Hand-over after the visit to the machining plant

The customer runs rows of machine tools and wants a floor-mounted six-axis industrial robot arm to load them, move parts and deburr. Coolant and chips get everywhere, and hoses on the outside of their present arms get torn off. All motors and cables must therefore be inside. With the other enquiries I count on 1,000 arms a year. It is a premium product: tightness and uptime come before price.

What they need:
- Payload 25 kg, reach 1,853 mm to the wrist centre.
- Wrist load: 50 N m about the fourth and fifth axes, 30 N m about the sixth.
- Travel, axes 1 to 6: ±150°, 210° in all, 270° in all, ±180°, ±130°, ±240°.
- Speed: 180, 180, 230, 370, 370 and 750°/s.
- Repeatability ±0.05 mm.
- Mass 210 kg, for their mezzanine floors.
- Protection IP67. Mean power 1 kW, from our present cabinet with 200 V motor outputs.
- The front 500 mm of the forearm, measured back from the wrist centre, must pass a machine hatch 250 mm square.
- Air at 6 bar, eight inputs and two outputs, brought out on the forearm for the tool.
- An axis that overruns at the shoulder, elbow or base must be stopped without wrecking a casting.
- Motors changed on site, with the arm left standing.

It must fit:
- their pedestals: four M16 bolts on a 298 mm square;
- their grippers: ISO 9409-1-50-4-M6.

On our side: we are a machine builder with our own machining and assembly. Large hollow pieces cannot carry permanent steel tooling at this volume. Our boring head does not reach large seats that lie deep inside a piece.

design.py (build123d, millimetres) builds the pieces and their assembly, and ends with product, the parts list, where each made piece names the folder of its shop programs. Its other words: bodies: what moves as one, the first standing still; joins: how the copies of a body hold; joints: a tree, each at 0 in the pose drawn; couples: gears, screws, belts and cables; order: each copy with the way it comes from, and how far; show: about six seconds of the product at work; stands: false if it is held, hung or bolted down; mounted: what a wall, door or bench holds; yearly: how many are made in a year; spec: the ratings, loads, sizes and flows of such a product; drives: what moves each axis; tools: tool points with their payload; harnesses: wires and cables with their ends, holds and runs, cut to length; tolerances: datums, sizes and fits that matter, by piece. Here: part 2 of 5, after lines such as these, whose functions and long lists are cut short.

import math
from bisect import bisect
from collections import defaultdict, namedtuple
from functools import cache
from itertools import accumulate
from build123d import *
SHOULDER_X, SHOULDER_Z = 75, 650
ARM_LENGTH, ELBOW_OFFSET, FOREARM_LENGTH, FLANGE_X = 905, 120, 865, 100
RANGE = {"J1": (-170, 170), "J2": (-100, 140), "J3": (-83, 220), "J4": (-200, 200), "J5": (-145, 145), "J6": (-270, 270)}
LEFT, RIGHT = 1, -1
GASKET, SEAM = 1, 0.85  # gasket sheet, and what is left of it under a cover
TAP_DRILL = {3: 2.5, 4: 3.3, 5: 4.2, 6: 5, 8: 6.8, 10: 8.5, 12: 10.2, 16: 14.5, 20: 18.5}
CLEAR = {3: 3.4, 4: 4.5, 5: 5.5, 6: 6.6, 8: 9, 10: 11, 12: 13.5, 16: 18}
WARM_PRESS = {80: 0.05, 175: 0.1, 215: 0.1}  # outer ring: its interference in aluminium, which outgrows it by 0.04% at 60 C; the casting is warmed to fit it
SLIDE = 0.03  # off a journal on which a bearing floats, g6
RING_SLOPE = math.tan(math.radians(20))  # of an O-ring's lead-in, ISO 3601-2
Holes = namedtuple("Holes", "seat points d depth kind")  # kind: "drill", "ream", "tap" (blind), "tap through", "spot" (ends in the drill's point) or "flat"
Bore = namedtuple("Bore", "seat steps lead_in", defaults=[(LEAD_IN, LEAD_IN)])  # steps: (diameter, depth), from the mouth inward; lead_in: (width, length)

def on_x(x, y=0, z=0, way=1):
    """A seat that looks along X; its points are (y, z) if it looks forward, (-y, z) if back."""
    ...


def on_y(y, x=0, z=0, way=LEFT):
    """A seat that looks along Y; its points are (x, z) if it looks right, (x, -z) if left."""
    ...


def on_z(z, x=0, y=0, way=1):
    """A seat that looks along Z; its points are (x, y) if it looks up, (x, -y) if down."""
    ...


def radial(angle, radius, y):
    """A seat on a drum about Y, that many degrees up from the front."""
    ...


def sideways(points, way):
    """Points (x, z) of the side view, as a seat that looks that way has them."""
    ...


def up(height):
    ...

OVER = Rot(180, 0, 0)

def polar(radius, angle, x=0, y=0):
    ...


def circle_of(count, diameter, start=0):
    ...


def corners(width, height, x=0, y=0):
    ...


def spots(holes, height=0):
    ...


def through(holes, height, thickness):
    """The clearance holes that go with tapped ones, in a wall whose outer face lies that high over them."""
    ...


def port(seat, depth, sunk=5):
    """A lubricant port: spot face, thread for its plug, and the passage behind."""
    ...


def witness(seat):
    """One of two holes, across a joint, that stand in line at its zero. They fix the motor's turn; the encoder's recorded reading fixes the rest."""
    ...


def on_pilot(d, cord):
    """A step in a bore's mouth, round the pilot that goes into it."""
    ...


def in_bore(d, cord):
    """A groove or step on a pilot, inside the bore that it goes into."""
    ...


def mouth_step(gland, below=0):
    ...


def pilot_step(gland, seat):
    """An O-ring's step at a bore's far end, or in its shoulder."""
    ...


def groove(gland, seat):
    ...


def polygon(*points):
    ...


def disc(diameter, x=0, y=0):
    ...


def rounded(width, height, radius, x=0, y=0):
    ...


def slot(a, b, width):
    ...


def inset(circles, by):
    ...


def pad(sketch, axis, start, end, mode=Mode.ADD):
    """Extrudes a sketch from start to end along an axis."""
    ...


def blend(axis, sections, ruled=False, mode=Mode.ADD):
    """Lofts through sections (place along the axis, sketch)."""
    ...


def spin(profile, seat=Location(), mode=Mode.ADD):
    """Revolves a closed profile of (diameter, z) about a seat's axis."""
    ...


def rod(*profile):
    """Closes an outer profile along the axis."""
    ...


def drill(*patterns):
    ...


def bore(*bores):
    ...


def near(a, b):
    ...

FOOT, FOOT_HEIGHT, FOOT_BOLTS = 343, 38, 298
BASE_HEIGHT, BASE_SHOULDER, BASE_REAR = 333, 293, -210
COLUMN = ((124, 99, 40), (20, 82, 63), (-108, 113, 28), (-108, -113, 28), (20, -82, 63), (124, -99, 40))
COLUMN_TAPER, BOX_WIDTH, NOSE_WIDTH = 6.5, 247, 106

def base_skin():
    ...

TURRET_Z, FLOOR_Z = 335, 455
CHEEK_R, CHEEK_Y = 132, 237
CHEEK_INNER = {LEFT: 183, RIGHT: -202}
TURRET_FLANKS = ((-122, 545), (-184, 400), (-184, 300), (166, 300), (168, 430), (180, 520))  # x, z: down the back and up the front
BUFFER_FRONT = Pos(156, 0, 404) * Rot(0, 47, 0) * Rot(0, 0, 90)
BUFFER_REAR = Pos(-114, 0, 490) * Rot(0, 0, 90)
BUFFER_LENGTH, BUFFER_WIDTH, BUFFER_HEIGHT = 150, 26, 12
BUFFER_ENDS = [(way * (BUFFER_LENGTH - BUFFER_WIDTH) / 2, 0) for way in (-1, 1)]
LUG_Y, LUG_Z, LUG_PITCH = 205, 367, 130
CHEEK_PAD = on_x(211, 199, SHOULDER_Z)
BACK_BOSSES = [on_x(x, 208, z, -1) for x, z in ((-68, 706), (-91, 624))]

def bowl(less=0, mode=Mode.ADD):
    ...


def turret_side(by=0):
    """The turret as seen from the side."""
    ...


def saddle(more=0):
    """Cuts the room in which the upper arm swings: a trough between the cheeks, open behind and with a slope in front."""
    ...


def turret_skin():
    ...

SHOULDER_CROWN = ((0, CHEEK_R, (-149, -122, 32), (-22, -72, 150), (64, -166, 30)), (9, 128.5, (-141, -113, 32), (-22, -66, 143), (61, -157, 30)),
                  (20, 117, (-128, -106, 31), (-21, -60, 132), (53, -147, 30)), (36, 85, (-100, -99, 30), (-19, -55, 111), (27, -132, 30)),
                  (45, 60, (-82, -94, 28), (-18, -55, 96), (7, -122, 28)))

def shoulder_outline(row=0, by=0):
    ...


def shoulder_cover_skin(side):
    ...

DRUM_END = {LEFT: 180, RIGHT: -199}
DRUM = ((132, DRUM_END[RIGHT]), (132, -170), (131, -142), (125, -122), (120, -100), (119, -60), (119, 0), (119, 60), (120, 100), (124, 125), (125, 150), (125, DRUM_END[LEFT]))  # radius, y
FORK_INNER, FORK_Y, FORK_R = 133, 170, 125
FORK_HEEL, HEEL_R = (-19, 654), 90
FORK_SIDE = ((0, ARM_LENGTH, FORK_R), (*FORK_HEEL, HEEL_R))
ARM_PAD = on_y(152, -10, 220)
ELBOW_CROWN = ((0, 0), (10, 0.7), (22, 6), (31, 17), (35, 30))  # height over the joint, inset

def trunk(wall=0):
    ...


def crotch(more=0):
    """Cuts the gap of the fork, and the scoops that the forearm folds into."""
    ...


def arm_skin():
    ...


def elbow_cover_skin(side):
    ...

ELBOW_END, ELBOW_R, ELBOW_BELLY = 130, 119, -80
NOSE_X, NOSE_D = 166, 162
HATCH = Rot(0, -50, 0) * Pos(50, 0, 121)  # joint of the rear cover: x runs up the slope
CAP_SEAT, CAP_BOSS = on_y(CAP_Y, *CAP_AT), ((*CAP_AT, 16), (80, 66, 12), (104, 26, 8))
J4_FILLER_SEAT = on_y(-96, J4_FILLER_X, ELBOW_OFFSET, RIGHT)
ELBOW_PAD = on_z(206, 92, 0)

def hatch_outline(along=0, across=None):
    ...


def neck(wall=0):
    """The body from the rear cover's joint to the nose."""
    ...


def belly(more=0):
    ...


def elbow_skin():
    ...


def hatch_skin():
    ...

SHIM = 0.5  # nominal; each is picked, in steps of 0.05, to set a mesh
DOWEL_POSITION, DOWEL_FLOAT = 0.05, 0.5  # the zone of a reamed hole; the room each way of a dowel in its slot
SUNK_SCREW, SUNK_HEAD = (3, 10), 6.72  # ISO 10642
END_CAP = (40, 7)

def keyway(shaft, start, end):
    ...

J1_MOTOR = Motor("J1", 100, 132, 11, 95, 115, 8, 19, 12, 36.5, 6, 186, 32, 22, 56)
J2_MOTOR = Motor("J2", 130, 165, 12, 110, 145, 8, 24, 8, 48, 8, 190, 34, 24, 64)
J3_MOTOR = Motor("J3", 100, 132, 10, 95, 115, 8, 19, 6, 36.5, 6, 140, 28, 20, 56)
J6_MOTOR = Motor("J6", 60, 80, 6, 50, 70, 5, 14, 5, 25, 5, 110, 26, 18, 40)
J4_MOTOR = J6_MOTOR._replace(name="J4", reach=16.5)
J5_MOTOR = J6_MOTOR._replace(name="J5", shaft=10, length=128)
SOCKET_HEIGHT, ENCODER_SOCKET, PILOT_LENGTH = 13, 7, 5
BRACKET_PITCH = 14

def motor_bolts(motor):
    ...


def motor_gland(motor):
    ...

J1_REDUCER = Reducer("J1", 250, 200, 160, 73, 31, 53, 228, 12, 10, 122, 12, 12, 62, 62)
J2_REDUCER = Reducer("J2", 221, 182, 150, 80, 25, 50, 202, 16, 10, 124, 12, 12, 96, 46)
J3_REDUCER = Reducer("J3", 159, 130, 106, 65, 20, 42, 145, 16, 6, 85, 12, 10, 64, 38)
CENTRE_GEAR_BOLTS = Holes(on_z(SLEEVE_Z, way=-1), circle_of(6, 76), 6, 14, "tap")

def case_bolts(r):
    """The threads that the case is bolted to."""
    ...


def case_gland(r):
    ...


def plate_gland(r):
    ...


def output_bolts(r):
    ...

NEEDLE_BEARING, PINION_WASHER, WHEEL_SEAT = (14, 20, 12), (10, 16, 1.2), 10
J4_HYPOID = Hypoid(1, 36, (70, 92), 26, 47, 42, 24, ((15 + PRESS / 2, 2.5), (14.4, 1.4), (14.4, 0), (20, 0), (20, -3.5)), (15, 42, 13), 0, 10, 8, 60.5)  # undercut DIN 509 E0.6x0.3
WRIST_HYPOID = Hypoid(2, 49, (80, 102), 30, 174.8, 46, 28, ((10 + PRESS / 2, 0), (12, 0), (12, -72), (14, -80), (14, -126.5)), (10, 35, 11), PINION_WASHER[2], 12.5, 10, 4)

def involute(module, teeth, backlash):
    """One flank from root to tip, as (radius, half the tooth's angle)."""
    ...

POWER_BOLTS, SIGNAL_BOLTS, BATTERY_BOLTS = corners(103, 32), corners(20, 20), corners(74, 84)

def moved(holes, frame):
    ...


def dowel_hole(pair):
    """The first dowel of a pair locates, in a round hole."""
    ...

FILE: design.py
def dowel_slot(pair):
    """The second only clocks, in a slot that points at the first and takes up the scatter of their pitch: the ends of its middle line."""
    first, (x, y) = pair.points
    return [polar(way * DOWEL_FLOAT, math.degrees(math.atan2(y - first[1], x - first[0])), x, y) for way in (-1, 1)]


def dowel_seats(pair):
    drill(dowel_hole(pair))
    pad(slot(*dowel_slot(pair), pair.d), pair.seat, -pair.depth, 0, Mode.SUBTRACT)


def bracket_holes(seat):
    return Holes(seat, [(0, 0), (BRACKET_PITCH, 0)], 5, 9, "tap")


def bracket_boss(holes, depth):
    """Leaves metal standing in a room, for a cable bracket."""
    pad(slot(*holes.points, 17), holes.seat, -depth, 0, Mode.SUBTRACT)


def rim_holes(y, side, screws, d):
    return Holes(on_y(side * y, way=side), sideways(screws, side), d, 2 * d, "tap")


def tongues(screws, width, length):
    """From each screw (x, z, angle, ...) a tongue that runs out to the rim at that angle."""
    return [slot(s, polar(length, s[2], *s[:2]), width) for s in screws]


def recesses(face, side, screws, width, top):
    """Sinks each screw (x, z, angle, seat height) into a cover; a low seat opens toward the rim."""
    for screw in screws:
        floor = screw[3]
        shape = (lambda w: tongues([screw], w, 14)[0]) if floor < 10 else (lambda w: disc(w, *screw[:2]))
        blend("Y", [(face + side * floor, shape(width)), (face + side * top, shape(width + 0.1 * (top - floor)))], ruled=True, mode=Mode.SUBTRACT)


def bosses(face, side, screws, width, top, length):
    """Leaves a drafted boss standing round each screw, in a cover's hollow."""
    for a, b in zip(tongues(screws, width, length), tongues(screws, width + 0.08 * top, length)):
        blend("Y", [(face, a), (face + side * top, b)], ruled=True, mode=Mode.SUBTRACT)


def cover_holes(y, side, screws, d):
    """A cover's clearance holes, drilled from its joint face."""
    seat = on_y(side * (y + SEAM), way=-side)
    return [Holes(seat, sideways([s for s in screws if s[3] == h], -side), CLEAR[d], h, "drill") for h in sorted({s[3] for s in screws})]


def shell(outside, room, *features):
    """A casting: its outside less its room, then bored and drilled."""
    with BuildPart() as piece:
        add(outside)
        add(room, mode=Mode.SUBTRACT)
        bore(*(f for f in features if isinstance(f, Bore)))
        drill(*(f for f in features if isinstance(f, Holes)))
    return piece.part


def plate(sketch, thickness, *patterns):
    with BuildPart() as piece:
        pad(sketch, "Z", 0, thickness)
        drill(*patterns)
    return piece.part


def gasket(sketch, screws, d):
    return plate(sketch, GASKET, Holes(up(GASKET), [s[:2] for s in screws], CLEAR[d], GASKET, "drill"))


BRACKET_SHEET, BRACKET_WIDTH, BRACKET_BEND = 2, 14, 2
BRACKET_PATH = ((-8, 1), (25, 1), (25, 13), (56, 13))  # middle of the sheet: foot, riser, tongue
BRACKET_TIE, CUSHION = 44, (28, 20, 3)  # a rubber cushion stands over the tongue's edges


@cache
def make_cable_bracket():
    with BuildPart() as bracket:
        with BuildSketch(Plane.XZ):
            with BuildLine():
                half = BRACKET_SHEET / 2
                a, b, c, d = BRACKET_PATH
                Polyline(*(p for s in (half, -half) for p in ((a[0], a[1] + s), (b[0] - s, b[1] + s), (c[0] - s, c[1] + s), (d[0], d[1] + s))[::1 if s > 0 else -1]), close=True)
            make_face()
            for points, radius in ((((b[0] - half, b[1] + half), (c[0] + half, c[1] - half)), BRACKET_BEND), (((b[0] + half, b[1] - half), (c[0] - half, c[1] + half)), BRACKET_BEND + BRACKET_SHEET)):
                fillet([v for v in vertices() if any(near(v.X, x) and near(v.Y, y) for x, y in points)], radius)
        extrude(amount=BRACKET_WIDTH / 2, both=True)
        drill(through(bracket_holes(Location()), BRACKET_SHEET, BRACKET_SHEET))
    return bracket.part


@cache
def make_bracket_cushion():
    return plate(rounded(*CUSHION), BRACKET_SHEET)


# ------------------------------------------------------------------ spur gears
# profile: the turned blank; teeth run from z0 to z1
Gear = namedtuple("Gear", "module teeth z0 z1 shaft profile")
BACKLASH = 0.08


def keyed_gear(module, teeth, shaft, hub, z0, z1, floor=None):
    """With a floor, the end washer and its screw lie in a recess."""
    tip, hole = module * (teeth + 2), shaft + 0.02
    end = [(20, z1), (20, floor), (hole + 0.6, floor), (hole, floor - 0.3)] if floor else [(hole + 0.6, z1), (hole, z1 - 0.3)]
    return Gear(module, teeth, z0, z1, shaft, [(hole + 1, 0), (hub, 0), (hub, z0), (tip, z0), (tip, z1), *end, (hole, 0.5)])


J1_PINION = keyed_gear(2, 20, 19, 34, 6, 25)
J4_HUB, MOTOR_HUB = (m.reach - m.collar + 0.5 for m in (J4_MOTOR, J6_MOTOR))
J4_PINION = keyed_gear(1, 37, J4_MOTOR.shaft, 26, 7.5, 14, J4_HUB)
J4_WHEEL = keyed_gear(1, 73, WHEEL_SEAT, 22, 4.5, 11, J4_HYPOID.hub)
J5_PINION = keyed_gear(1, 20, J5_MOTOR.shaft, 17, 9.5, MOTOR_HUB)
J6_PINION = keyed_gear(1, 27, J6_MOTOR.shaft, 23, 9.5, MOTOR_HUB)
J5_WHEEL, J6_WHEEL = (keyed_gear(1, teeth, WHEEL_SEAT, 16, 8, 17, WRIST_HYPOID.hub) for teeth in (47, 40))
CENTRE_GEAR = Gear(2, 70, 9, 26, 0, [(58, -3), (61, -3), (61.97, -2.5), (61.97, 0), (92, 0), (92, 9), (144, 9), (144, 26), (120, 26), (120, 18), (58, 18)])
CENTRE_GEAR_HOLES = Holes(up(18), CENTRE_GEAR_BOLTS.points, CLEAR[6], 18, "drill")


def centres(a, b):
    return a.module * (a.teeth + b.teeth) / 2


def spur_gear(g, *patterns):
    flank, step = involute(g.module, g.teeth, BACKLASH), 360 / g.teeth
    with BuildPart() as gear:
        spin(g.profile)
        with BuildSketch(Plane.XY.offset(g.z0)):
            with BuildSketch(mode=Mode.PRIVATE) as gap:
                with BuildLine():
                    rising, falling = [polar(r, a) for r, a in flank], [polar(r, step - a) for r, a in flank]
                    ThreePointArc(*rising[-3:])
                    ThreePointArc(*falling[-3:])
                    Polyline(*rising[-3::-1], *falling[:-2])
                    Polyline(rising[-1], polar(flank[-1][0] + 1, step / 2), falling[-1])
                make_face()
            with PolarLocations(0, g.teeth):
                add(gap.sketch)
        extrude(amount=g.z1 - g.z0, mode=Mode.SUBTRACT)
        if g.shaft:
            keyway(g.shaft, 0, g.z1)
        drill(*patterns)
    return gear.part


def make_j1_centre_gear():
    return spur_gear(CENTRE_GEAR, CENTRE_GEAR_HOLES)


def make_j1_pinion():
    return spur_gear(J1_PINION)


def make_j4_pinion():
    return spur_gear(J4_PINION)


def make_j4_wheel():
    return spur_gear(J4_WHEEL)


def make_j5_pinion():
    return spur_gear(J5_PINION)


def make_j5_wheel():
    return spur_gear(J5_WHEEL)


def make_j6_pinion():
    return spur_gear(J6_PINION)


def make_j6_wheel():
    return spur_gear(J6_WHEEL)


def turned(profile, *patterns, grooves=()):
    """grooves: each an O-ring's gland, and the z of its upper wall."""
    with BuildPart() as piece:
        spin(profile)
        for gland, z in grooves:
            groove(gland, up(z))
        drill(*patterns)
    return piece.part


# A threaded ring, locked with compound, clamps the outer rings of each wrist pinion's bearings on their shoulder.
LOCK_THREAD, LOCK_RING = 36, 7
LOCK_RING_PROFILE = [(28, 0), (34, 0), (LOCK_THREAD, 1), (LOCK_THREAD, LOCK_RING - 0.3), (LOCK_THREAD - 0.6, LOCK_RING), (28, LOCK_RING)]
LOCK_RING_HOLES = Holes(up(LOCK_RING), circle_of(4, 31.5), 2, 2.5, "flat")  # for a pin spanner
PINION_SEAT = [(LOCK_THREAD, LOCK_RING - 0.2), (WRIST_HYPOID.bearing[1], LOCK_RING + 2 * WRIST_HYPOID.bearing[2])]


@cache
def make_pinion_lock_ring():
    return turned(LOCK_RING_PROFILE, LOCK_RING_HOLES)


RETAINER_SHEET, NIP = 3, 0.15  # a bearing stands a nip proud of its boss, so that its retainer clamps it


def retainer_holes(bolts):
    return Holes(up(RETAINER_SHEET), bolts.points, CLEAR[bolts.d], RETAINER_SHEET, "drill")


def retainer(sketch, bolts):
    with BuildPart() as ring:
        add(plate(sketch, RETAINER_SHEET, retainer_holes(bolts)))
        for spot in spots(retainer_holes(bolts)):
            spin([(0, 0), (SUNK_HEAD, 0), (0, -SUNK_HEAD / 2)], spot, Mode.SUBTRACT)
    return ring.part


LOAD_RING = 3  # a steel ring spreads the load of class 12.9 heads on a casting, to under 180 MPa


def load_ring(inner, outer, holes):
    return plate(disc(outer) - disc(inner), LOAD_RING, Holes(up(LOAD_RING), holes.points, CLEAR[holes.d], LOAD_RING, "drill"))


# ------------------------------------------------------------------ base
BASE_WALL, DECK_Z, DECK, SUMP_Z, LEDGE_Z = 11, 260, 16, 12, 26
J1_SEAT = up(BASE_HEIGHT + J1_REDUCER.flange_back)
J1_MOTOR_X = -centres(J1_PINION, CENTRE_GEAR)
TUBE_SEAL = (55, 72, 8)
BOTTOM = (334, 254, 30, -26)  # length, width, corner, middle
BOTTOM_SHEET, PANEL_SHEET, PANEL_Z = 5, 5, 155
PANEL, PANEL_WINDOW = (244, 262, 12), (212, 226, 12)
FLOOR_HOLES = Holes(on_z(0, way=-1), corners(FOOT_BOLTS, FOOT_BOLTS), CLEAR[16], FOOT_HEIGHT, "drill")
BOTTOM_BOLTS = Holes(on_z(SUMP_Z, BOTTOM[3], way=-1), corners(316, 130) + corners(200, 236) + [(0, 118), (0, -118)], 5, 9, "tap")
PANEL_BOLTS = Holes(on_x(BASE_REAR, 0, PANEL_Z, -1), corners(228, 84) + corners(222, 242) + [(0, 122), (0, -122)], 5, 9, "tap")
J1_CASE_BORE = Bore(up(BASE_HEIGHT), [mouth_step(case_gland(J1_REDUCER)), (J1_REDUCER.body, 22), (152, BASE_HEIGHT - DECK_Z - DECK), (TUBE_SEAL[1], BASE_HEIGHT - DECK_Z - DECK + 9), (60, BASE_HEIGHT - DECK_Z)])
J1_CASE_BOLTS = moved(case_bolts(J1_REDUCER), J1_SEAT)._replace(depth=20)
J1_MOTOR_BORE = Bore(on_z(DECK_Z, J1_MOTOR_X, way=-1), [mouth_step(motor_gland(J1_MOTOR)), (J1_MOTOR.pilot, PILOT_LENGTH + 0.5), (50, 48)])
J1_MOTOR_BOLTS = Holes(J1_MOTOR_BORE.seat, motor_bolts(J1_MOTOR), 8, 11, "tap")
# In an overrun the turret's lug bends the tough stop blade over: its 1,540 N m through 43 degrees take the stretched, loaded arm's 1,150 J
# That asks 42 kN of the lug (150 MPa) and 15 kN of each screw. The blade is bolted to the column's back, and is renewed through a door in the skirt.
BLADE_SHEET, BLADE_FOOT, BLADE_ROOT, BLADE_TIP, BLADE_HEIGHT = 15, (180, 32, 6), 22, 14, 68
BLADE_BOLTS = Holes(on_x(-127, 0, 313, -1), [(y, 0) for y in (-72, -48, 48, 72)], 12, 22, "tap")
BLADE_LEDGE = BASE_SHOULDER + 2  # the column's back is planed from here up
J1_PORTS = [Holes(on_y(side * 139.8, 20, z, side), [(0, 0)], 10, 12, "tap") for side, z in ((LEFT, 303), (RIGHT, 283))]  # grease in at the left, out at the right
J1_PASSAGES = [thread._replace(d=TAP_DRILL[10], depth=69, kind="drill") for thread in J1_PORTS]
BASE_MARK = witness(on_y(-139, 20, BASE_HEIGHT - 7, RIGHT))
BASE_CUTS = (J1_CASE_BORE, J1_MOTOR_BORE, FLOOR_HOLES, BOTTOM_BOLTS, PANEL_BOLTS, J1_CASE_BOLTS, J1_MOTOR_BOLTS, BLADE_BOLTS, *J1_PORTS, *J1_PASSAGES, BASE_MARK)


def bottom_outline(by=0, x=BOTTOM[3]):
    return rounded(BOTTOM[0] - 2 * by, BOTTOM[1] - 2 * by, BOTTOM[2] - by, x)


@cache
def base_room():
    with BuildPart() as room:
        top = BASE_SHOULDER - BASE_WALL
        blend("Z", [(LEDGE_Z, inset(COLUMN, BASE_WALL)), (top, inset(COLUMN, BASE_WALL + COLUMN_TAPER))], ruled=True)
        pad(rounded(BOX_WIDTH - 2 * BASE_WALL, top - LEDGE_Z, 8, 0, (top + LEDGE_Z) / 2), "X", BASE_REAR + 13, -100)
        pad(disc(250), "Z", top, 300)
        spin(rod((158, DECK_Z + 2), (177, DECK_Z + 10), (177, 292), (193, 300)), mode=Mode.SUBTRACT)
        pad(rounded(104, 104, 10, J1_MOTOR_X), "Z", DECK_Z, top + 2, Mode.SUBTRACT)
        pad(disc(75, J1_MOTOR_X), "Z", DECK_Z, 300, Mode.SUBTRACT)
        for passage in J1_PASSAGES:
            x, y, z = passage.seat.position
            pad(slot((x, z), (x, z + 25), 20), "Y", y, y - math.copysign(passage.depth, y), Mode.SUBTRACT)
        pad(polygon(*corners(70, 200, BLADE_BOLTS.seat.position.X)), "Z", top, 304, Mode.SUBTRACT)
        pad(bottom_outline(18), "Z", 0, LEDGE_Z)
        pad(bottom_outline(-1), "Z", 0, SUMP_Z)
        pad(rounded(*PANEL_WINDOW), PANEL_BOLTS.seat, -14, 0)
    return room.part


def make_base():
    with BuildPart() as base:
        add(shell(base_skin(), base_room(), *BASE_CUTS))
        pad(polygon(*corners(20, FOOT, BLADE_BOLTS.seat.position.X - 10)), "Z", BLADE_LEDGE, BASE_HEIGHT, Mode.SUBTRACT)
    return base.part


BLADE_HOLES = Holes(up(BLADE_SHEET), BLADE_BOLTS.points, CLEAR[12], BLADE_SHEET, "drill")


def make_j1_stop_blade():
    shoulder = BLADE_FOOT[1] / 2
    with BuildSketch() as blank:
        RectangleRounded(*BLADE_FOOT)
        Polygon((-BLADE_ROOT / 2, shoulder), (BLADE_ROOT / 2, shoulder), (BLADE_TIP / 2, BLADE_HEIGHT), (-BLADE_TIP / 2, BLADE_HEIGHT), align=None)
        fillet([v for v in blank.vertices() if near(abs(v.X), BLADE_ROOT / 2)], 6)
        fillet(blank.vertices().group_by(Axis.Y)[-1], 2)
    return plate(blank.sketch, BLADE_SHEET, BLADE_HOLES)


def make_bottom_gasket():
    return gasket(bottom_outline(0, 0) - bottom_outline(18, 0), BOTTOM_BOLTS.points, 5)


BASE_BRACKETS = {name: Holes(Pos(x, y, BOTTOM_SHEET) * Rot(0, 0, angle), [(0, 0), (BRACKET_PITCH, 0)], 5, BOTTOM_SHEET, "tap through")
                 for name, x, y, angle in (("panel", -88, -95, 0), ("base", -5, -88, 25))}


def make_bottom_plate():
    return plate(bottom_outline(0, 0), BOTTOM_SHEET, Holes(up(BOTTOM_SHEET), BOTTOM_BOLTS.points, CLEAR[5], BOTTOM_SHEET, "drill"), *BASE_BRACKETS.values())


def make_panel_gasket():
    return gasket(rounded(*PANEL) - rounded(*PANEL_WINDOW), PANEL_BOLTS.points, 5)


def around(centre, points):
    return [(centre[0] + x, centre[1] + y) for x, y in points]


# places on the connector plate, as seen from behind the robot
POWER_AT, SIGNAL_AT, USER_AT, AIR_AT, BATTERY_AT, BOARD_AT, EARTH_AT = (48, -82), (-40, -82), (90, -30), (90, 20), (-62, 42), (28, 45), (-85, -82)
BOARD, BOARD_THICKNESS, BOARD_HOLES = (80, 110, 3), 1.6, corners(70, 100)
PANEL_THREADS = [Holes(up(PANEL_SHEET), points, d, PANEL_SHEET, "tap through") for d, points in (
    (3, around(SIGNAL_AT, SIGNAL_BOLTS) + around(BOARD_AT, BOARD_HOLES)), (4, around(POWER_AT, POWER_BOLTS) + around(BATTERY_AT, BATTERY_BOLTS)), (5, [EARTH_AT]), (16, [USER_AT, AIR_AT]))]


def make_connector_plate():
    with BuildSketch() as blank:
        RectangleRounded(*PANEL)
        add([rounded(82, 35, 2, *POWER_AT), disc(20, *SIGNAL_AT), rounded(65, 77, 10, *BATTERY_AT)], mode=Mode.SUBTRACT)
    return plate(blank.sketch, PANEL_SHEET, Holes(up(PANEL_SHEET), PANEL_BOLTS.points, CLEAR[5], PANEL_SHEET, "drill"), *PANEL_THREADS)


def make_encoder_board():
    return plate(rounded(*BOARD), BOARD_THICKNESS, Holes(up(BOARD_THICKNESS), BOARD_HOLES, 3.2, BOARD_THICKNESS, "drill"))


# ------------------------------------------------------------------ the two-sided joints J2 and J3
# With the stub shaft out, the motor passes through cheek, seal and bearing, while the reducer holds the link.
# bearing, seal: (bore, outside, width); reach: from the flange to the far end; spread: of the screws, from each quarter; wall: the driven cheek; plate: its clamp plate
Support = namedtuple("Support", "bearing seal shoulder reach flange circle spread screw hollow wall plate")
J2_SUPPORT = Support((170, 215, 22), (180, 215, 15), 7, 54, 214, 198, 22.5, 8, 158, 16, 6)
J3_SUPPORT = Support((140, 175, 18), (145, 175, 13), 3, 47, 172, 160, 15, 6, 130, 14, 8)
STUB_FLANGE, END_PLAY = 8, 0.5
PLATE_PILOT, PLATE_LAND = 5.8, 1.6  # of the clamp plate in the reducer's carrier: in all, and as far as the O-ring's groove
PILOT_LEAD_IN, CHEEK_LEAD_IN = 1, 2  # the O-ring slides over the first into its groove, and over the second into the cheek, where it is squeezed by 0.4
J3_FLATS = 160  # the J3 stub shaft's flange clears the bosses of the cover screws


def stub_profile(s):
    journal, track, shoulder = s.bearing[0] - SLIDE, s.seal[0] - 0.12, s.bearing[2] + END_PLAY - s.reach
    return [(s.hollow + 6, STUB_FLANGE), (s.flange - 1, STUB_FLANGE), (s.flange, STUB_FLANGE - 0.5), (s.flange, 0), (track, 0), (track, shoulder + 2), (track - 1.4, shoulder),
            (journal, shoulder), (journal, 1 - s.reach), (journal - 1, -s.reach), (s.hollow + 6, -s.reach), (s.hollow, 3 - s.reach), (s.hollow, STUB_FLANGE - 3)]


def stub_holes(s):
    return Holes(up(STUB_FLANGE), circle_of(4, s.circle, s.spread) + circle_of(4, s.circle, -s.spread), CLEAR[s.screw], STUB_FLANGE, "drill")


def jacking_threads(s):
    return Holes(up(STUB_FLANGE), circle_of(2, s.circle), s.screw, STUB_FLANGE, "tap through")


def stub_gland(s):
    return on_pilot(s.seal[0] - 0.1, 2)


def clamp_profile(s, r):
    pilot, end = r.recess - 0.03, -s.wall - PLATE_PILOT
    return rod((r.output - 3, s.plate), (r.output - 2, s.plate - 0.5), (r.output - 2, 0), (pilot, 0), (pilot, end + PILOT_LEAD_IN), (pilot - 2 * PILOT_LEAD_IN * RING_SLOPE, end),
               (pilot - 14, end), (pilot - 14, -3))


def clamp_groove(s, r):
    return plate_gland(r), -s.wall - PLATE_LAND


def clamp_holes(s, r):
    """Its screws, and the grease inlet."""
    return through(output_bolts(r), s.plate, s.plate), Holes(up(s.plate), [(0, 0)], 10, s.plate + 3, "tap through")


def make_j2_stub_shaft():
    return turned(stub_profile(J2_SUPPORT), stub_holes(J2_SUPPORT), jacking_threads(J2_SUPPORT))


def make_j3_stub_shaft():
    with BuildPart() as stub:
        spin(stub_profile(J3_SUPPORT))
        pad(disc(250) - polygon(*circle_of(4, J3_FLATS * math.sqrt(2))), "Z", 0, STUB_FLANGE, Mode.SUBTRACT)
        drill(stub_holes(J3_SUPPORT), jacking_threads(J3_SUPPORT))
    return stub.part


def make_j2_clamp_plate():
    return turned(clamp_profile(J2_SUPPORT, J2_REDUCER), *clamp_holes(J2_SUPPORT, J2_REDUCER), grooves=[clamp_groove(J2_SUPPORT, J2_REDUCER)])


def make_j3_clamp_plate():
    return turned(clamp_profile(J3_SUPPORT, J3_REDUCER), *clamp_holes(J3_SUPPORT, J3_REDUCER), grooves=[clamp_groove(J3_SUPPORT, J3_REDUCER)])


Cheeks = namedtuple("Cheeks", "stub_bore stub_bolts plate_bore plate_holes")
Drum = namedtuple("Drum", "case_bore case_bolts case_step motor_step motor_bolts bearing_bore")


def cheek_cuts(s, r, stub_seat, reducer_seat):
    """What is machined in the two cheeks of a joint."""
    return Cheeks(Bore(stub_seat, [mouth_step(stub_gland(s)), (s.seal[0], 12)]), Holes(stub_seat, stub_holes(s).points, s.screw, 12, "tap through"),
                  Bore(reducer_seat * up(s.wall), [(r.recess, s.wall)], (CHEEK_LEAD_IN * RING_SLOPE, CHEEK_LEAD_IN)), moved(through(output_bolts(r), s.wall, s.wall), reducer_seat))


def drum_cuts(s, r, m, reducer_seat, motor_depth, left_end):
    """What is machined in the drum between them, whose right end lies 1 behind the output face."""
    wall = motor_depth - r.length - 2
    return Drum(Bore(reducer_seat * up(-1), [(r.outside + 3, r.flange_back - 1), mouth_step(case_gland(r), r.flange_back - 1), (r.body, r.length + 1), (m.pilot, motor_depth - 1)]),
                moved(case_bolts(r), reducer_seat), pilot_step(case_gland(r), reducer_seat * up(-r.flange_back)), pilot_step(motor_gland(m), reducer_seat * up(-motor_depth) * OVER),
                Holes(reducer_seat * up(-r.length - 2), motor_bolts(m), m.screw, wall, "tap through"),
                Bore(on_y(left_end), [(s.bearing[1] - WARM_PRESS[s.bearing[1]], s.reach - 15), (s.bearing[1] - 10, s.reach - 15 + s.shoulder)]))


J2_SEAT, J2_MOTOR_DEPTH = on_y(DRUM_END[RIGHT] - 1, way=RIGHT), 98
J3_SEAT, J3_MOTOR_DEPTH = on_y(-ELBOW_END - 1, way=RIGHT), 78
SHOULDER, ELBOW_AXIS = Pos(SHOULDER_X, 0, SHOULDER_Z), up(ARM_LENGTH)
J2_CHEEKS = cheek_cuts(J2_SUPPORT, J2_REDUCER, SHOULDER * on_y(CHEEK_INNER[LEFT] + 12), SHOULDER * J2_SEAT)
J3_CHEEKS = cheek_cuts(J3_SUPPORT, J3_REDUCER, ELBOW_AXIS * on_y(FORK_INNER + 12), ELBOW_AXIS * J3_SEAT)
J2_DRUM = drum_cuts(J2_SUPPORT, J2_REDUCER, J2_MOTOR, J2_SEAT, J2_MOTOR_DEPTH, DRUM_END[LEFT])
J3_DRUM = drum_cuts(J3_SUPPORT, J3_REDUCER, J3_MOTOR, J3_SEAT, J3_MOTOR_DEPTH, ELBOW_END)

# ------------------------------------------------------------------ turret
TURRET_WALL, TURRET_DECK, CHEEK_RIM, SKIRT_D = 10, 16, 16, 304
DECK_SWELL = 6  # the web between hub and walls is 24 thick, for 20 MPa at J2's peak torque

# The heavy seats are fed through thick ways while the casting freezes: a rib from each J2 seat to the cheek's lower front corner, and posts from the deck to the left corner and the floor
CHEEK_CORNER, CHEEK_RIB, CHEEK_RIB_HEIGHT, CHEEK_FLANGE = (158, 475), 28, 18, 20
FLOOR_POSTS, FLOOR_POST, CORNER_POST_Y = [(-102, side * 45) for side in (LEFT, RIGHT)], 26, 110
FLOOR_COVER, FLOOR_SHEET, FLOOR_WINDOW = (190, 190, 58), 5, 152
# x, z, the way to the rim, height of the head's seat over the joint
SHOULDER_SCREWS = {
    LEFT: [(*polar(120, a, SHOULDER_X, SHOULDER_Z), way, h) for a, way, h in (
        (96, 96, 10), (53, 53, 10), (10, 10, 10), (-33, -10, 15), (-74, 0, 35), (-119, 160, 35), (186, 160, 15), (141, 141, 10))],
    RIGHT: [(*polar(121, a, SHOULDER_X, SHOULDER_Z), a, 6) for a in (135, 90, 45, -10)] + [(173, 540, -10, 6), (150, 469, -55, 6), (20, 443, -100, 6), (-93, 526, 190, 6), (-56, 650, 155, 6)]}
# The left cover's two deep screws lie far inside the rim: each pulls on a post from the cheek's inner wall, so that it presses the gasket's lower edge
SCREW_POSTS, SCREW_BOSS = [s[:2] for s in SHOULDER_SCREWS[LEFT] if s[3] > 30], 17
SHOULDER_BOLTS = {side: rim_holes(CHEEK_Y, side, screws, 6)._replace(depth=11) for side, screws in SHOULDER_SCREWS.items()}
J2_MARK, J3_MARK = 140, 175  # where the witness holes stand, in degrees up from the front
DECK_SEAT = J1_SEAT * up(TURRET_DECK)
J1_PILOT = Bore(J1_SEAT * up(-4) * OVER, [(J1_REDUCER.output, 4), (J1_REDUCER.hollow, 4 + TURRET_DECK)])
J1_OUTPUT_HOLES = Holes(J1_SEAT * OVER, output_bolts(J1_REDUCER).points, CLEAR[12], TURRET_DECK, "drill")
J1_OUTPUT_RELIEFS = J1_OUTPUT_HOLES._replace(d=16, depth=5, kind="spot")  # room for the fixture's screws
TUBE_BOLTS = Holes(DECK_SEAT, circle_of(4, 74, 45), 5, 9, "tap")
FLOOR_BOLTS = Holes(up(FLOOR_Z + 2), corners(168, 96) + corners(96, 168), 5, 10, "tap")
LUG_THREADS = {side: Holes(on_y(side * LUG_Y, 0, LUG_Z, side), [(-LUG_PITCH / 2, 0), (LUG_PITCH / 2, 0)], 10, 16, "tap") for side in (LEFT, RIGHT)}
CHEEK_PAD_THREADS = Holes(CHEEK_PAD, [(0, -19), (0, 19)], 8, 12, "tap")
BACK_THREADS = [Holes(seat, [(0, 0)], 8, 10, "tap") for seat in BACK_BOSSES]
BUFFER_BOLTS = [Holes(seat, [(-50, 0), (50, 0)], 5, 8, "tap") for seat in (BUFFER_FRONT, BUFFER_REAR)]
TURRET_BRACKET = bracket_holes(on_y(CHEEK_INNER[LEFT] + 13, 58, 533) * Rot(0, 0, 90))
TURRET_EARTH = Holes(on_y(TURRET_BRACKET.seat.position.Y, -25, 490), [(0, 0)], 5, 9, "tap")
STOP_LUG, STOP_LUG_R, STOP_LUG_Z = 24, 103, 368  # it passes over the heads of the reducer's screws
DOOR, DOOR_SHEET, DOORWAY = (102, 56, 6), 3, 64
DOOR_BOLTS = Holes(on_x(TURRET_FLANKS[1][0] - 1, 0, TURRET_Z + 29, -1), corners(84, 38), 5, 9, "tap")
TURRET_MARKS = witness(on_y(-169, BASE_MARK.seat.position.X, TURRET_Z + 7, RIGHT)), witness(SHOULDER * radial(J2_MARK, CHEEK_R, CHEEK_INNER[RIGHT] - 9))
TURRET_CUTS = (*TURRET_MARKS, *J2_CHEEKS, J1_PILOT, J1_OUTPUT_HOLES, J1_OUTPUT_RELIEFS, TUBE_BOLTS, FLOOR_BOLTS, *SHOULDER_BOLTS.values(), *LUG_THREADS.values(), CHEEK_PAD_THREADS, *BUFFER_BOLTS,
               *BACK_THREADS, TURRET_BRACKET, TURRET_EARTH, DOOR_BOLTS)


def shoulder_window(side):
    return shoulder_outline(0, CHEEK_FLANGE) - tongues(SHOULDER_SCREWS[side], SCREW_BOSS, 110)


@cache
def turret_room():
    with BuildPart() as room:
        pad(turret_side(TURRET_WALL) & polygon(*corners(600, 500, 0, DECK_SEAT.position.Z + 247)), "Y", CHEEK_RIM - CHEEK_Y, CHEEK_Y - CHEEK_RIM)
        pad(rounded(220, 440, 10, 10) - disc(SKIRT_D + 2 * TURRET_WALL), DECK_SEAT, -32, 0)
        bowl(TURRET_WALL + 3, Mode.INTERSECT)
        for side in (LEFT, RIGHT):
            pad(shoulder_window(side), "Y", side * 170, side * CHEEK_Y)
        saddle(TURRET_WALL)
        pad(rounded(*FLOOR_COVER), FLOOR_BOLTS.seat, -14, 0, Mode.SUBTRACT)
        pad(disc(FLOOR_WINDOW), "Z", DECK_SEAT.position.Z, FLOOR_Z + 2)
        spin(rod((SKIRT_D + 8, -5), (SKIRT_D - 24, DECK_SWELL), (FLOOR_WINDOW + 12, DECK_SWELL), (FLOOR_WINDOW - 2, 0)), DECK_SEAT, Mode.SUBTRACT)
        pad(Sketch([disc(FLOOR_POST, *p) for p in FLOOR_POSTS]), "Z", DECK_SEAT.position.Z, BUFFER_REAR.position.Z, Mode.SUBTRACT)
        rib = slot((SHOULDER_X, SHOULDER_Z), CHEEK_CORNER, CHEEK_RIB)
        for side, seat, d in ((LEFT, J2_CHEEKS.stub_bore.seat, J2_SUPPORT.flange + 2), (RIGHT, J2_CHEEKS.plate_bore.seat, J2_REDUCER.output + 20)):
            foot = CHEEK_INNER[side] - side * TURRET_WALL
            pad(disc(d), seat, -6, 0, Mode.SUBTRACT)
            pad(rib - disc(d, SHOULDER_X, SHOULDER_Z), "Y", foot, CHEEK_INNER[side] + side * CHEEK_RIB_HEIGHT, Mode.SUBTRACT)
            pad(rib - shoulder_outline(0, CHEEK_FLANGE), "Y", foot, side * CHEEK_Y, Mode.SUBTRACT)
        pad(slot(CHEEK_CORNER, (CHEEK_CORNER[0], DECK_SEAT.position.Z), CHEEK_RIB), "Y", CORNER_POST_Y, CHEEK_Y - CHEEK_RIM, Mode.SUBTRACT)
        pad(Sketch([disc(SCREW_BOSS, *p) for p in SCREW_POSTS]), "Y", CHEEK_INNER[LEFT] + TURRET_WALL, CHEEK_Y - CHEEK_RIM, Mode.SUBTRACT)
        pad(Sketch([disc(18, *p) for p in BUFFER_BOLTS[0].points]), BUFFER_FRONT, -15, 0, Mode.SUBTRACT)
        pad(rounded(34, 60, 8, -4), CHEEK_PAD, -19, 0, Mode.SUBTRACT)
        bracket_boss(TURRET_BRACKET, 6)
        pad(disc(17), TURRET_EARTH.seat, -6, 0, Mode.SUBTRACT)
    return room.part


@cache
def skirt_room():
    """The hollow under the turret, round the J1 reducer, with the lug that meets the stop blade in front and the doorway behind."""
    with BuildPart() as room:
        top = J1_PILOT.seat.position.Z
        spin(rod((SKIRT_D, TURRET_Z), (SKIRT_D - 2, top - 2), (SKIRT_D - 10, top + 2), (186, top + 2), (180, top)))
        pad(rounded(60, STOP_LUG, 3, STOP_LUG_R + 30), "Z", STOP_LUG_Z, top + 6, Mode.SUBTRACT)
        pad(rounded(DOORWAY, 60, 6, 0, top - 29), "X", DOOR_BOLTS.seat.position.X, 15 - SKIRT_D / 2)
    return room.part


@cache
def turret_outside():
    with BuildPart() as turret:
        add(turret_skin())
        pad(rounded(*FLOOR_COVER), FLOOR_BOLTS.seat, -5, 0)
        pad(disc(J2_REDUCER.output), SHOULDER * J2_SEAT, 0, 5)
        pad(rounded(DOOR[0] + 2, DOOR[1] + 12, DOOR[2] + 1, 0, -5), DOOR_BOLTS.seat, -28, 0)
        split(bisect_by=Plane.XY.offset(TURRET_Z))
        add(skirt_room(), mode=Mode.SUBTRACT)
        blend(BUFFER_FRONT, [(h, slot(*BUFFER_ENDS, BUFFER_WIDTH + 3 + h)) for h in (0, 5)], ruled=True, mode=Mode.SUBTRACT)
    return turret.part


def make_turret():
    return shell(turret_outside(), turret_room(), *TURRET_CUTS)


TUBE_PILOT = J1_REDUCER.hollow - 0.06
TUBE_PROFILE = [(56, 5), (88, 5), (88, 0), (TUBE_PILOT, 0), (TUBE_PILOT, -24), (56, -28), (56, -116), (TUBE_SEAL[0], -116), (TUBE_SEAL[0], -139), (53.5, -141), (50, -141), (48, -139), (48, 1)]
TUBE_GROOVE = in_bore(J1_REDUCER.hollow, 2), -19  # inside the reducer's carrier
TUBE_HOLES = Holes(up(5), TUBE_BOLTS.points, CLEAR[5], 5, "drill")


def make_cable_tube():
    return turned(TUBE_PROFILE, TUBE_HOLES, grooves=[TUBE_GROOVE])


def make_j1_load_ring():
    return load_ring(96, 148, output_bolts(J1_REDUCER))


def make_floor_cover():
    return plate(rounded(*FLOOR_COVER), FLOOR_SHEET, Holes(up(FLOOR_SHEET), FLOOR_BOLTS.points, CLEAR[5], FLOOR_SHEET, "drill"))


def make_skirt_door():
    return plate(rounded(*DOOR), DOOR_SHEET, Holes(up(DOOR_SHEET), DOOR_BOLTS.points, CLEAR[5], DOOR_SHEET, "drill"))


def make_floor_gasket():
    return gasket(rounded(*FLOOR_COVER) - disc(FLOOR_WINDOW), FLOOR_BOLTS.points, 5)


BUFFER_SEAT = 3.5


@cache
def buffer_outside():
    with BuildPart() as buffer:
        blend("Z", [(0, slot(*BUFFER_ENDS, BUFFER_WIDTH)), (BUFFER_HEIGHT, slot(*BUFFER_ENDS, BUFFER_WIDTH - 1))], ruled=True)
        fillet(buffer.edges().group_by(Axis.Z)[-1], 3)
        for x, y in BUFFER_BOLTS[0].points:
            spin(rod((CLEAR[5], 0), (CLEAR[5] + 0.2, BUFFER_SEAT), (9.5, BUFFER_SEAT), (10, BUFFER_HEIGHT)), Pos(x, y), Mode.SUBTRACT)
    return buffer.part


@cache
def buffer_room():
    with BuildPart() as room:
        for a, b in ((-66, -64), (-35, 35), (64, 66)):
            blend("Z", [(h, slot((a, 0), (b, 0), width)) for h, width in ((0, 12), (7, 11))], ruled=True)
    return room.part


@cache
def make_j2_buffer():
    return shell(buffer_outside(), buffer_room())


COVER_WALL = 4.5
# The plugs in the left covers serve to grease the harness where it twists, and for the body's leak test.
SHOULDER_PLUG = Holes(on_y(CHEEK_Y + SEAM + SHOULDER_CROWN[-1][0] - 3, 30, 596), [(0, 0)], 10, 8, "tap through")
SHOULDER_NOTCH, NOTCH_FLOOR = [(x, z, 4) for x, z in corners(52, 27, 188, 514)], 8  # a flat sunk into the left cover's lower front corner


@cache
def shoulder_cover_outside(side):
    with BuildPart() as cover:
        add(shoulder_cover_skin(side))
        recesses(side * (CHEEK_Y + SEAM), side, SHOULDER_SCREWS[side], 13, 50)
        if side == LEFT:
            spin(rod((16, 0), (18, 4)), SHOULDER_PLUG.seat, Mode.SUBTRACT)
            blend("Y", [(CHEEK_Y + SEAM + h, inset(SHOULDER_NOTCH, by)) for h, by in ((NOTCH_FLOOR, 0), (45, -2))], ruled=True, mode=Mode.SUBTRACT)
    return cover.part


@cache
def shoulder_cover_room(side):
    face = side * (CHEEK_Y + SEAM)
    with BuildPart() as room:
        blend("Y", [(face + side * h, shoulder_outline(k, by)) for k, (h, by) in enumerate(((0, 6), (8, 6.5), (16.5, 5.5), (31, 3.5), (40, 2.5)))], ruled=True)
        bosses(face, side, [s for s in SHOULDER_SCREWS[side] if s[3] < 30], 21, 45, 8)
        bosses(face, side, [s for s in SHOULDER_SCREWS[side] if s[3] > 30], 15, 45, 1)
        if side == LEFT:
            spin(rod((20, -8), (24, 0)), SHOULDER_PLUG.seat, Mode.SUBTRACT)
            blend("Y", [(face + h, inset(SHOULDER_NOTCH, by)) for h, by in ((0, -4), (45, -6.5))], ruled=True, mode=Mode.SUBTRACT)
    return room.part


def shoulder_cover(side, *more):
    return shell(shoulder_cover_outside(side), shoulder_cover_room(side), *cover_holes(CHEEK_Y, side, SHOULDER_SCREWS[side], 6), *more)


def make_left_shoulder_cover():
    return shoulder_cover(LEFT, SHOULDER_PLUG)


def make_right_shoulder_cover():
    return shoulder_cover(RIGHT)


def make_left_shoulder_gasket():
    return gasket(shoulder_outline() - shoulder_window(LEFT), SHOULDER_SCREWS[LEFT], 6)


def make_right_shoulder_gasket():
    return gasket(shoulder_outline() - shoulder_window(RIGHT), SHOULDER_SCREWS[RIGHT], 6)


# ------------------------------------------------------------------ upper arm
ARM_WALL, DRUM_ROOM_D = 8, 220
# A cove at the foot of each fork rim feeds the bosses of the cover's screws while the casting freezes, and a rib the stop dog's boss
FORK_FLOOR, FORK_RIM, FORK_COVE, DOG_RIB = 9, 12, 15, 20
HEEL_WALL, HEEL_ROOM_Y = 15, 105  # the corners of the heels are cored out
ELBOW_SCREWS = {
    LEFT: [(*polar(90, a, 0, ARM_LENGTH), a, 29) for a in (45, 135, 225, 315)] + [(x, z, 0 if x > FORK_HEEL[0] else 180, 29) for x, z in corners(66, 66, *FORK_HEEL)],
    RIGHT: [(*polar(FORK_R - 11, a, 0, ARM_LENGTH), a, 6) for a in (30, 90, 150)] + [(97, 815, -12, 6), (-108, 815, 184, 6), (*polar(HEEL_R - 11, -20, *FORK_HEEL), -20, 6),
                                                                                     (*polar(HEEL_R - 11, 192, *FORK_HEEL), 192, 6)]}
ELBOW_TONGUE = 17, 60
ELBOW_BOLTS = {side: rim_holes(FORK_Y, side, screws, 6) for side, screws in ELBOW_SCREWS.items()}
ARM_PAD_THREADS = Holes(ARM_PAD, [(-19, 0), (19, 0)], 8, 10, "tap")
ARM_BRACKETS = {name: bracket_holes(on_y(FORK_INNER + 13, FORK_HEEL[0], z) * Rot(0, 0, angle)) for name, z, angle in (("heel", 704, 90), ("fork", 757, -90))}
# In an overrun a steel dog in the right cheek crushes the neck of an aluminium pad at the end of the elbow's groove: 80 kN over 5 mm take the loaded forearm's 400 J
# That is 145 MPa on the pad's seat, 85 MPa round the dog's pilot and 620 MPa in its nose. A crushed pad is turned to the capped hole beside the dog, and renewed through it.
J3_STOP_R, DOG_NOSE, DOG_PILOT, DOG_FLANGE, DOG_HEAD, DOG_BOSS = 100, 24, 40, 72, 9, 24
STOP_GROOVE, STOP_GROOVE_DEPTH, STOP_OVERRUN, CRUSH_NECK = 28, 20, 0.4, (16, 11)
DOG_GLAND = on_pilot(DOG_PILOT, 1.5)
DOG_BORE = Bore(on_y(-FORK_INNER - DOG_BOSS, 0, ARM_LENGTH - J3_STOP_R, RIGHT), [mouth_step(DOG_GLAND), (DOG_PILOT, DOG_BOSS)])
DOG_BOLTS = Holes(DOG_BORE.seat, circle_of(4, 57, 45), 8, 18, "tap")
PAD_HATCH = Bore(on_y(-FORK_INNER - 12, *polar(J3_STOP_R, 225, 0, ARM_LENGTH), RIGHT), [(END_CAP[0], END_CAP[1] + 0.5), (END_CAP[0] - 4, 12)])
J2_OUTLET = port(radial(180, 120, J2_SEAT.position.Y + J2_REDUCER.length + 3), 38, 8)  # behind the reducer, so that grease passes right through it
ARM_MARKS = witness(radial(J2_MARK, DRUM[0][0], DRUM_END[RIGHT] + 9)), witness(ELBOW_AXIS * radial(J3_MARK, FORK_R, -FORK_INNER - 7))
ARM_CUTS = (*J2_DRUM, *J3_CHEEKS, *ELBOW_BOLTS.values(), ARM_PAD_THREADS, *ARM_BRACKETS.values(), DOG_BORE, DOG_BOLTS, PAD_HATCH, *J2_OUTLET, *ARM_MARKS)


def elbow_window(side):
    return inset(FORK_SIDE, FORK_RIM) - tongues(ELBOW_SCREWS[side], *ELBOW_TONGUE)


def fork_pocket(side):
    """The room under an elbow cover."""
    with BuildPart() as pocket:
        pad(inset(FORK_SIDE, FORK_RIM), "Y", side * (FORK_INNER + FORK_FLOOR), side * FORK_Y)
        fillet(pocket.edges().group_by(Axis.Y)[0 if side == LEFT else -1], FORK_COVE)
        boss, reach = ELBOW_TONGUE
        pad(Sketch([disc(boss, *screw[:2]) for screw in ELBOW_SCREWS[side]]), "Y", side * FORK_INNER, side * FORK_Y, Mode.SUBTRACT)
        if side == LEFT:
            pad(Sketch(tongues(ELBOW_SCREWS[side], FORK_RIM, reach)), "Y", FORK_INNER, FORK_Y, Mode.SUBTRACT)
    return pocket.part


@cache
def arm_room():
    motor_y = J2_SEAT.position.Y + J2_MOTOR_DEPTH
    bearing_y = DRUM_END[LEFT] - J2_DRUM.bearing_bore.steps[-1][1]
    with BuildPart() as room:
        trunk(ARM_WALL)
        window = slot((FORK_HEEL[0], 612), (FORK_HEEL[0], 656), 44)
        pad(window, "Y", -FORK_INNER, FORK_INNER)
        for side in (LEFT, RIGHT):
            pad(inset(FORK_SIDE, HEEL_WALL), "Y", side * HEEL_ROOM_Y, side * FORK_INNER)
        crotch(ARM_WALL)
        pad(disc(DRUM_ROOM_D + 24), "Y", -200, motor_y - 3, Mode.SUBTRACT)
        pad(disc(DRUM_ROOM_D + 12), "Y", bearing_y, 200, Mode.SUBTRACT)
        pad(disc(DRUM_ROOM_D), "Y", motor_y - 3, bearing_y)
        pad(disc(J2_MOTOR.corner + 1), "Y", motor_y - 3, motor_y, Mode.SUBTRACT)
        for side in (LEFT, RIGHT):
            pad(inset(FORK_SIDE, 0), "Y", side * FORK_INNER, side * FORK_Y, Mode.SUBTRACT)
            add(fork_pocket(side))
            pad(window, "Y", side * (FORK_INNER - 1), side * (FORK_INNER + 10))
        pad(Rot(0, 0, 45) * rounded(J3_FLATS, J3_FLATS, 48), J3_CHEEKS.stub_bore.seat, -5, 0, Mode.SUBTRACT)
        pad(disc(J3_REDUCER.output + 14), J3_CHEEKS.plate_bore.seat, -5, 0, Mode.SUBTRACT)
        pad(disc(DOG_FLANGE + 2), DOG_BORE.seat, -DOG_BOSS, 0, Mode.SUBTRACT)
        pad(slot((0, 0), (FORK_R, 0), DOG_RIB), DOG_BORE.seat, -DOG_BOSS, DOG_RIB - DOG_BOSS, Mode.SUBTRACT)
        pad(disc(END_CAP[0] + 10), PAD_HATCH.seat, -5, 0, Mode.SUBTRACT)
        for holes in ARM_BRACKETS.values():
            bracket_boss(holes, 6)
    return room.part


@cache
def arm_outside():
    with BuildPart() as arm:
        add(arm_skin())
        pad(disc(J3_REDUCER.output), ELBOW_AXIS * J3_SEAT, 0, 5)
    return arm.part


def make_upper_arm():
    return shell(arm_outside(), arm_room(), *ARM_CUTS)


DOG_SHOULDER, DOG_TIP = (ELBOW_END - FORK_INNER - DOG_BOSS + 1 - depth for depth in (0, STOP_GROOVE_DEPTH))  # each stands 1 off the elbow housing
DOG_PROFILE = rod((DOG_FLANGE - 1, DOG_HEAD), (DOG_FLANGE, DOG_HEAD - 0.5), (DOG_FLANGE, 0), (DOG_PILOT - SLIDE, 0), (DOG_PILOT - SLIDE, DOG_SHOULDER + 1), (DOG_PILOT - 2, DOG_SHOULDER),
                  (DOG_NOSE + 2, DOG_SHOULDER), (DOG_NOSE, DOG_SHOULDER - 1), (DOG_NOSE, DOG_TIP + 0.5), (DOG_NOSE - 1, DOG_TIP))
DOG_HOLES = Holes(up(DOG_HEAD), DOG_BOLTS.points, CLEAR[8], DOG_HEAD, "drill")


def make_j3_stop_dog():
    return turned(DOG_PROFILE, DOG_HOLES)


ELBOW_FIELDS = ((0, ARM_LENGTH, 184), (*FORK_HEEL, 100))  # x, z, diameter of the two round fields sunk into the left cover
RIM_PAD_HOLES = Holes(on_x(FORK_R + 2, FORK_Y + SEAM + 15, ARM_LENGTH), [(0, -13), (0, 13)], 3, 3, "spot")
ELBOW_PLUG = Holes(on_y(FORK_Y + SEAM + ELBOW_CROWN[-1][0] - 3, 0, ARM_LENGTH + 67), [(0, 0)], 10, 8, "tap through")


@cache
def elbow_cover_outside(side):
    with BuildPart() as cover:
        add(elbow_cover_skin(side))
        recesses(side * (FORK_Y + SEAM), side, ELBOW_SCREWS[side], 12, 40)
        if side == LEFT:
            spin(rod((16, 0), (18, 4)), ELBOW_PLUG.seat, Mode.SUBTRACT)
            blend("Y", [(FORK_Y + SEAM, rounded(20, 58, 5, FORK_R - 8, ARM_LENGTH)), (FORK_Y + 27, rounded(18, 52, 5, FORK_R - 8, ARM_LENGTH))], ruled=True)
            blend("Y", [(FORK_Y + h, rounded(10, width, 1, x, ARM_LENGTH)) for h, width, x in ((6, 38, FORK_R + 5.8), (28, 40, FORK_R + 4.8))], ruled=True, mode=Mode.SUBTRACT)
            for x, z, d in ELBOW_FIELDS:
                spin(rod((d - 2, -1), (d + 2, 1)), on_y(FORK_Y + SEAM + ELBOW_CROWN[-1][0], x, z), Mode.SUBTRACT)
    return cover.part


@cache
def elbow_cover_room(side):
    face = side * (FORK_Y + SEAM)
    with BuildPart() as room:
        blend("Y", [(face + side * h, inset(FORK_SIDE, by)) for h, by in ((0, 6), (10, 7), (19, 11), (26, 20), (29 if side == LEFT else 30, 33))], ruled=True)
        bosses(face, side, ELBOW_SCREWS[side], 14 if side == LEFT else 20, 35, 2 if side == LEFT else 12)
        if side == LEFT:
            spin(rod((20, -8), (24, 0)), ELBOW_PLUG.seat, Mode.SUBTRACT)
    return room.part


def elbow_cover(side, *more):
    return shell(elbow_cover_outside(side), elbow_cover_room(side), *cover_holes(FORK_Y, side, ELBOW_SCREWS[side], 6), *more)


def make_left_elbow_cover():
    return elbow_cover(LEFT, ELBOW_PLUG, RIM_PAD_HOLES)


def make_right_elbow_cover():
    return elbow_cover(RIGHT)


def make_left_elbow_gasket():
    return gasket(inset(FORK_SIDE, 0) - elbow_window(LEFT), ELBOW_SCREWS[LEFT], 6)


def make_right_elbow_gasket():
    return gasket(inset(FORK_SIDE, 0) - elbow_window(RIGHT), ELBOW_SCREWS[RIGHT], 6)


# ------------------------------------------------------------------ elbow housing and J4
ELBOW_WALL, BULKHEAD_X, HATCH_RIM, HATCH_LIP = 7, 66, 16, 13
J4_BEARING, J4_SEAL, J4_TAIL_SEAL, J4_SPAN = (80, 110, 16), (100, 120, 12), (40, 52, 7), 40
NOSE = on_x(NOSE_X, 0, ELBOW_OFFSET)
J4_BORE = Bore(NOSE, [(J4_BEARING[1], 4 + 2 * J4_BEARING[2] + J4_SPAN + SHIM), (104, NOSE_X - BULKHEAD_X)])
J4_TIE_CIRCLE = 135
J4_TIES = Holes(NOSE, circle_of(4, J4_TIE_CIRCLE, 45), CLEAR[6], NOSE_X - BULKHEAD_X, "drill")
J4_RING_BOLTS = Holes(NOSE, circle_of(4, J4_TIE_CIRCLE), 6, 14, "tap")
HATCH_SCREWS = [(x, side * y) for side in (1, -1) for x, y in ((104, 42), (45, 93), (-45, 107), (-101, 72))]
HATCH_BOLTS = Holes(HATCH, HATCH_SCREWS, 5, 8, "tap")
CAP_THREAD = Holes(CAP_SEAT, [(0, 0)], 5, 10, "tap")
ELBOW_PAD_THREADS = Holes(ELBOW_PAD, corners(56, 56), 6, 8, "tap")
J4_FILLER = (Holes(J4_FILLER_SEAT, [(0, 0)], 10, 10, "tap"), Holes(J4_FILLER_SEAT, [(0, 0)], TAP_DRILL[10], 43, "drill"))
PAD_REACH = CRUSH_NECK[0] + DOG_NOSE / 2  # from the middle of a pad's round foot to that of the dog
PAD_ANGLE = 2 * math.degrees(math.asin(PAD_REACH / 2 / J3_STOP_R))
GROOVE_ENDS = {way: 270 - end + way * (STOP_OVERRUN + PAD_ANGLE) for way, end in zip((1, -1), RANGE["J3"])}
STOP_BRIDGE = polar(J3_STOP_R, sum(GROOVE_ENDS.values()) / 2 + 180)
PAD_SEATS = [on_y(STOP_GROOVE_DEPTH - ELBOW_END, *polar(J3_STOP_R, end), RIGHT) * Rot(0, 0, end - way * (90 + PAD_ANGLE / 2)) for way, end in GROOVE_ENDS.items()]
J4_OUTLET = port(on_y(-89, BULKHEAD_X + 15, ELBOW_OFFSET, RIGHT), 39, 7)
J3_OUTLET = port(radial(215, ELBOW_R - 3, J3_SEAT.position.Y + J3_REDUCER.length + 1), 58)
ELBOW_GATE = (0, -104)  # a post leads the melt from here to the belly
J4_CUP_GLAND = on_pilot(J4_BORE.steps[1][0] - 0.1, 1.5)
J4_CUP_STEP = pilot_step(J4_CUP_GLAND, on_x(BULKHEAD_X, 0, ELBOW_OFFSET, -1))
ELBOW_MARKS = witness(radial(J3_MARK, ELBOW_R, 6 - ELBOW_END)), witness(on_z(ELBOW_OFFSET + NOSE_D / 2 + 0.5, NOSE_X - 6))
ELBOW_CUTS = (*J3_DRUM, J4_BORE, J4_CUP_STEP, J4_TIES, J4_RING_BOLTS, HATCH_BOLTS, CAP_THREAD, ELBOW_PAD_THREADS, *J4_FILLER, *J4_OUTLET, *J3_OUTLET, *ELBOW_MARKS)


@cache
def elbow_outside():
    with BuildPart() as elbow:
        add(elbow_skin())
        with BuildSketch(Plane.XZ.offset(ELBOW_END)):
            with BuildLine(mode=Mode.PRIVATE):
                track = CenterArc((0, 0), J3_STOP_R, GROOVE_ENDS[-1], GROOVE_ENDS[1] - GROOVE_ENDS[-1])
            SlotArc(track, STOP_GROOVE)
        extrude(amount=-STOP_GROOVE_DEPTH, mode=Mode.SUBTRACT)
    return elbow.part


@cache
def elbow_room():
    motor_y = J3_SEAT.position.Y + J3_MOTOR_DEPTH
    bearing_y = ELBOW_END - J3_DRUM.bearing_bore.steps[-1][1]
    inner = 2 * (ELBOW_R - ELBOW_WALL)
    with BuildPart() as room:
        pad(Rot(0, 0, -90) * disc(inner), "Y", -120, 120)
        belly(ELBOW_WALL + 1)
        neck(ELBOW_WALL)
        spin(rod((178, -ELBOW_END), (178, -82), (158, -69.5), (146, -65.5), (146, motor_y - 4), (J3_MOTOR.corner + 2, motor_y - 4), (J3_MOTOR.corner + 2, motor_y)), on_y(0), Mode.SUBTRACT)
        spin(rod((184, bearing_y), (190, bearing_y + 6), (190, ELBOW_END)), on_y(0), Mode.SUBTRACT)
        pad(disc(22, BULKHEAD_X + 9, 64), "Y", bearing_y + 6, ELBOW_END, Mode.SUBTRACT)
        pad(disc(30, *ELBOW_GATE), "Y", bearing_y + 6, ELBOW_END, Mode.SUBTRACT)
        pad(disc(22), J3_OUTLET[1].seat, -48, 0, Mode.SUBTRACT)
        pad(disc(44, *STOP_BRIDGE), "Y", -ELBOW_END, -90, Mode.SUBTRACT)  # behind the bridge between the pads
        spin(rod((160, bearing_y - 3), (167, bearing_y)), on_y(0))
        pad(rounded(300, 200, 60, 0, ELBOW_OFFSET + 37), "X", BULKHEAD_X + 3, NOSE_X + 1, Mode.SUBTRACT)
        pad(j4_cup_outline(), NOSE, BULKHEAD_X - NOSE_X, 0, Mode.SUBTRACT)
        pad(disc(2 * NOSE_D), NOSE, -22, 1, Mode.SUBTRACT)
        pad(rounded(76, 76, 10), ELBOW_PAD, -14, 0, Mode.SUBTRACT)
        pad(polygon(*corners(400, 400)), HATCH, -HATCH_LIP, 10, Mode.SUBTRACT)
        pad(hatch_outline(HATCH_RIM), HATCH, -HATCH_LIP - 2, 0)
        pad(disc(2 * ELBOW_R), "Y", -ELBOW_END, STOP_GROOVE_DEPTH + ELBOW_WALL - ELBOW_END, Mode.SUBTRACT)
    return room.part


def make_elbow_housing():
    return shell(elbow_outside(), elbow_room(), *ELBOW_CUTS)


@cache
def make_j3_crush_pad():
    with BuildSketch() as plan:
        Circle(STOP_GROOVE / 2 - 0.05)
        split(bisect_by=Plane.YZ, keep=Keep.BOTTOM)
        Rectangle(PAD_REACH, CRUSH_NECK[1], align=(Align.MIN, Align.CENTER))
        add(disc(DOG_NOSE, PAD_REACH), mode=Mode.SUBTRACT)
        fillet([v for v in plan.vertices() if near(v.X, 0) and near(abs(v.Y), CRUSH_NECK[1] / 2)], 4.5)
    return plate(plan.sketch, STOP_GROOVE_DEPTH)


HATCH_SEAT = 4.5
HATCH_HOLES = Holes(OVER, [(x, -y) for x, y in HATCH_SCREWS], CLEAR[5], HATCH_SEAT, "drill")


def hatch_tongues(width):
    return tongues([(x, y, math.degrees(math.atan2(y ** 3, x ** 3))) for x, y in HATCH_SCREWS], width, 20)


@cache
def hatch_outside():
    with BuildPart() as cover:
        add(hatch_skin())
        for a, b in zip(hatch_tongues(10.5), hatch_tongues(15)):
            blend("Z", [(HATCH_SEAT, a), (50, b)], ruled=True, mode=Mode.SUBTRACT)
    return cover.part
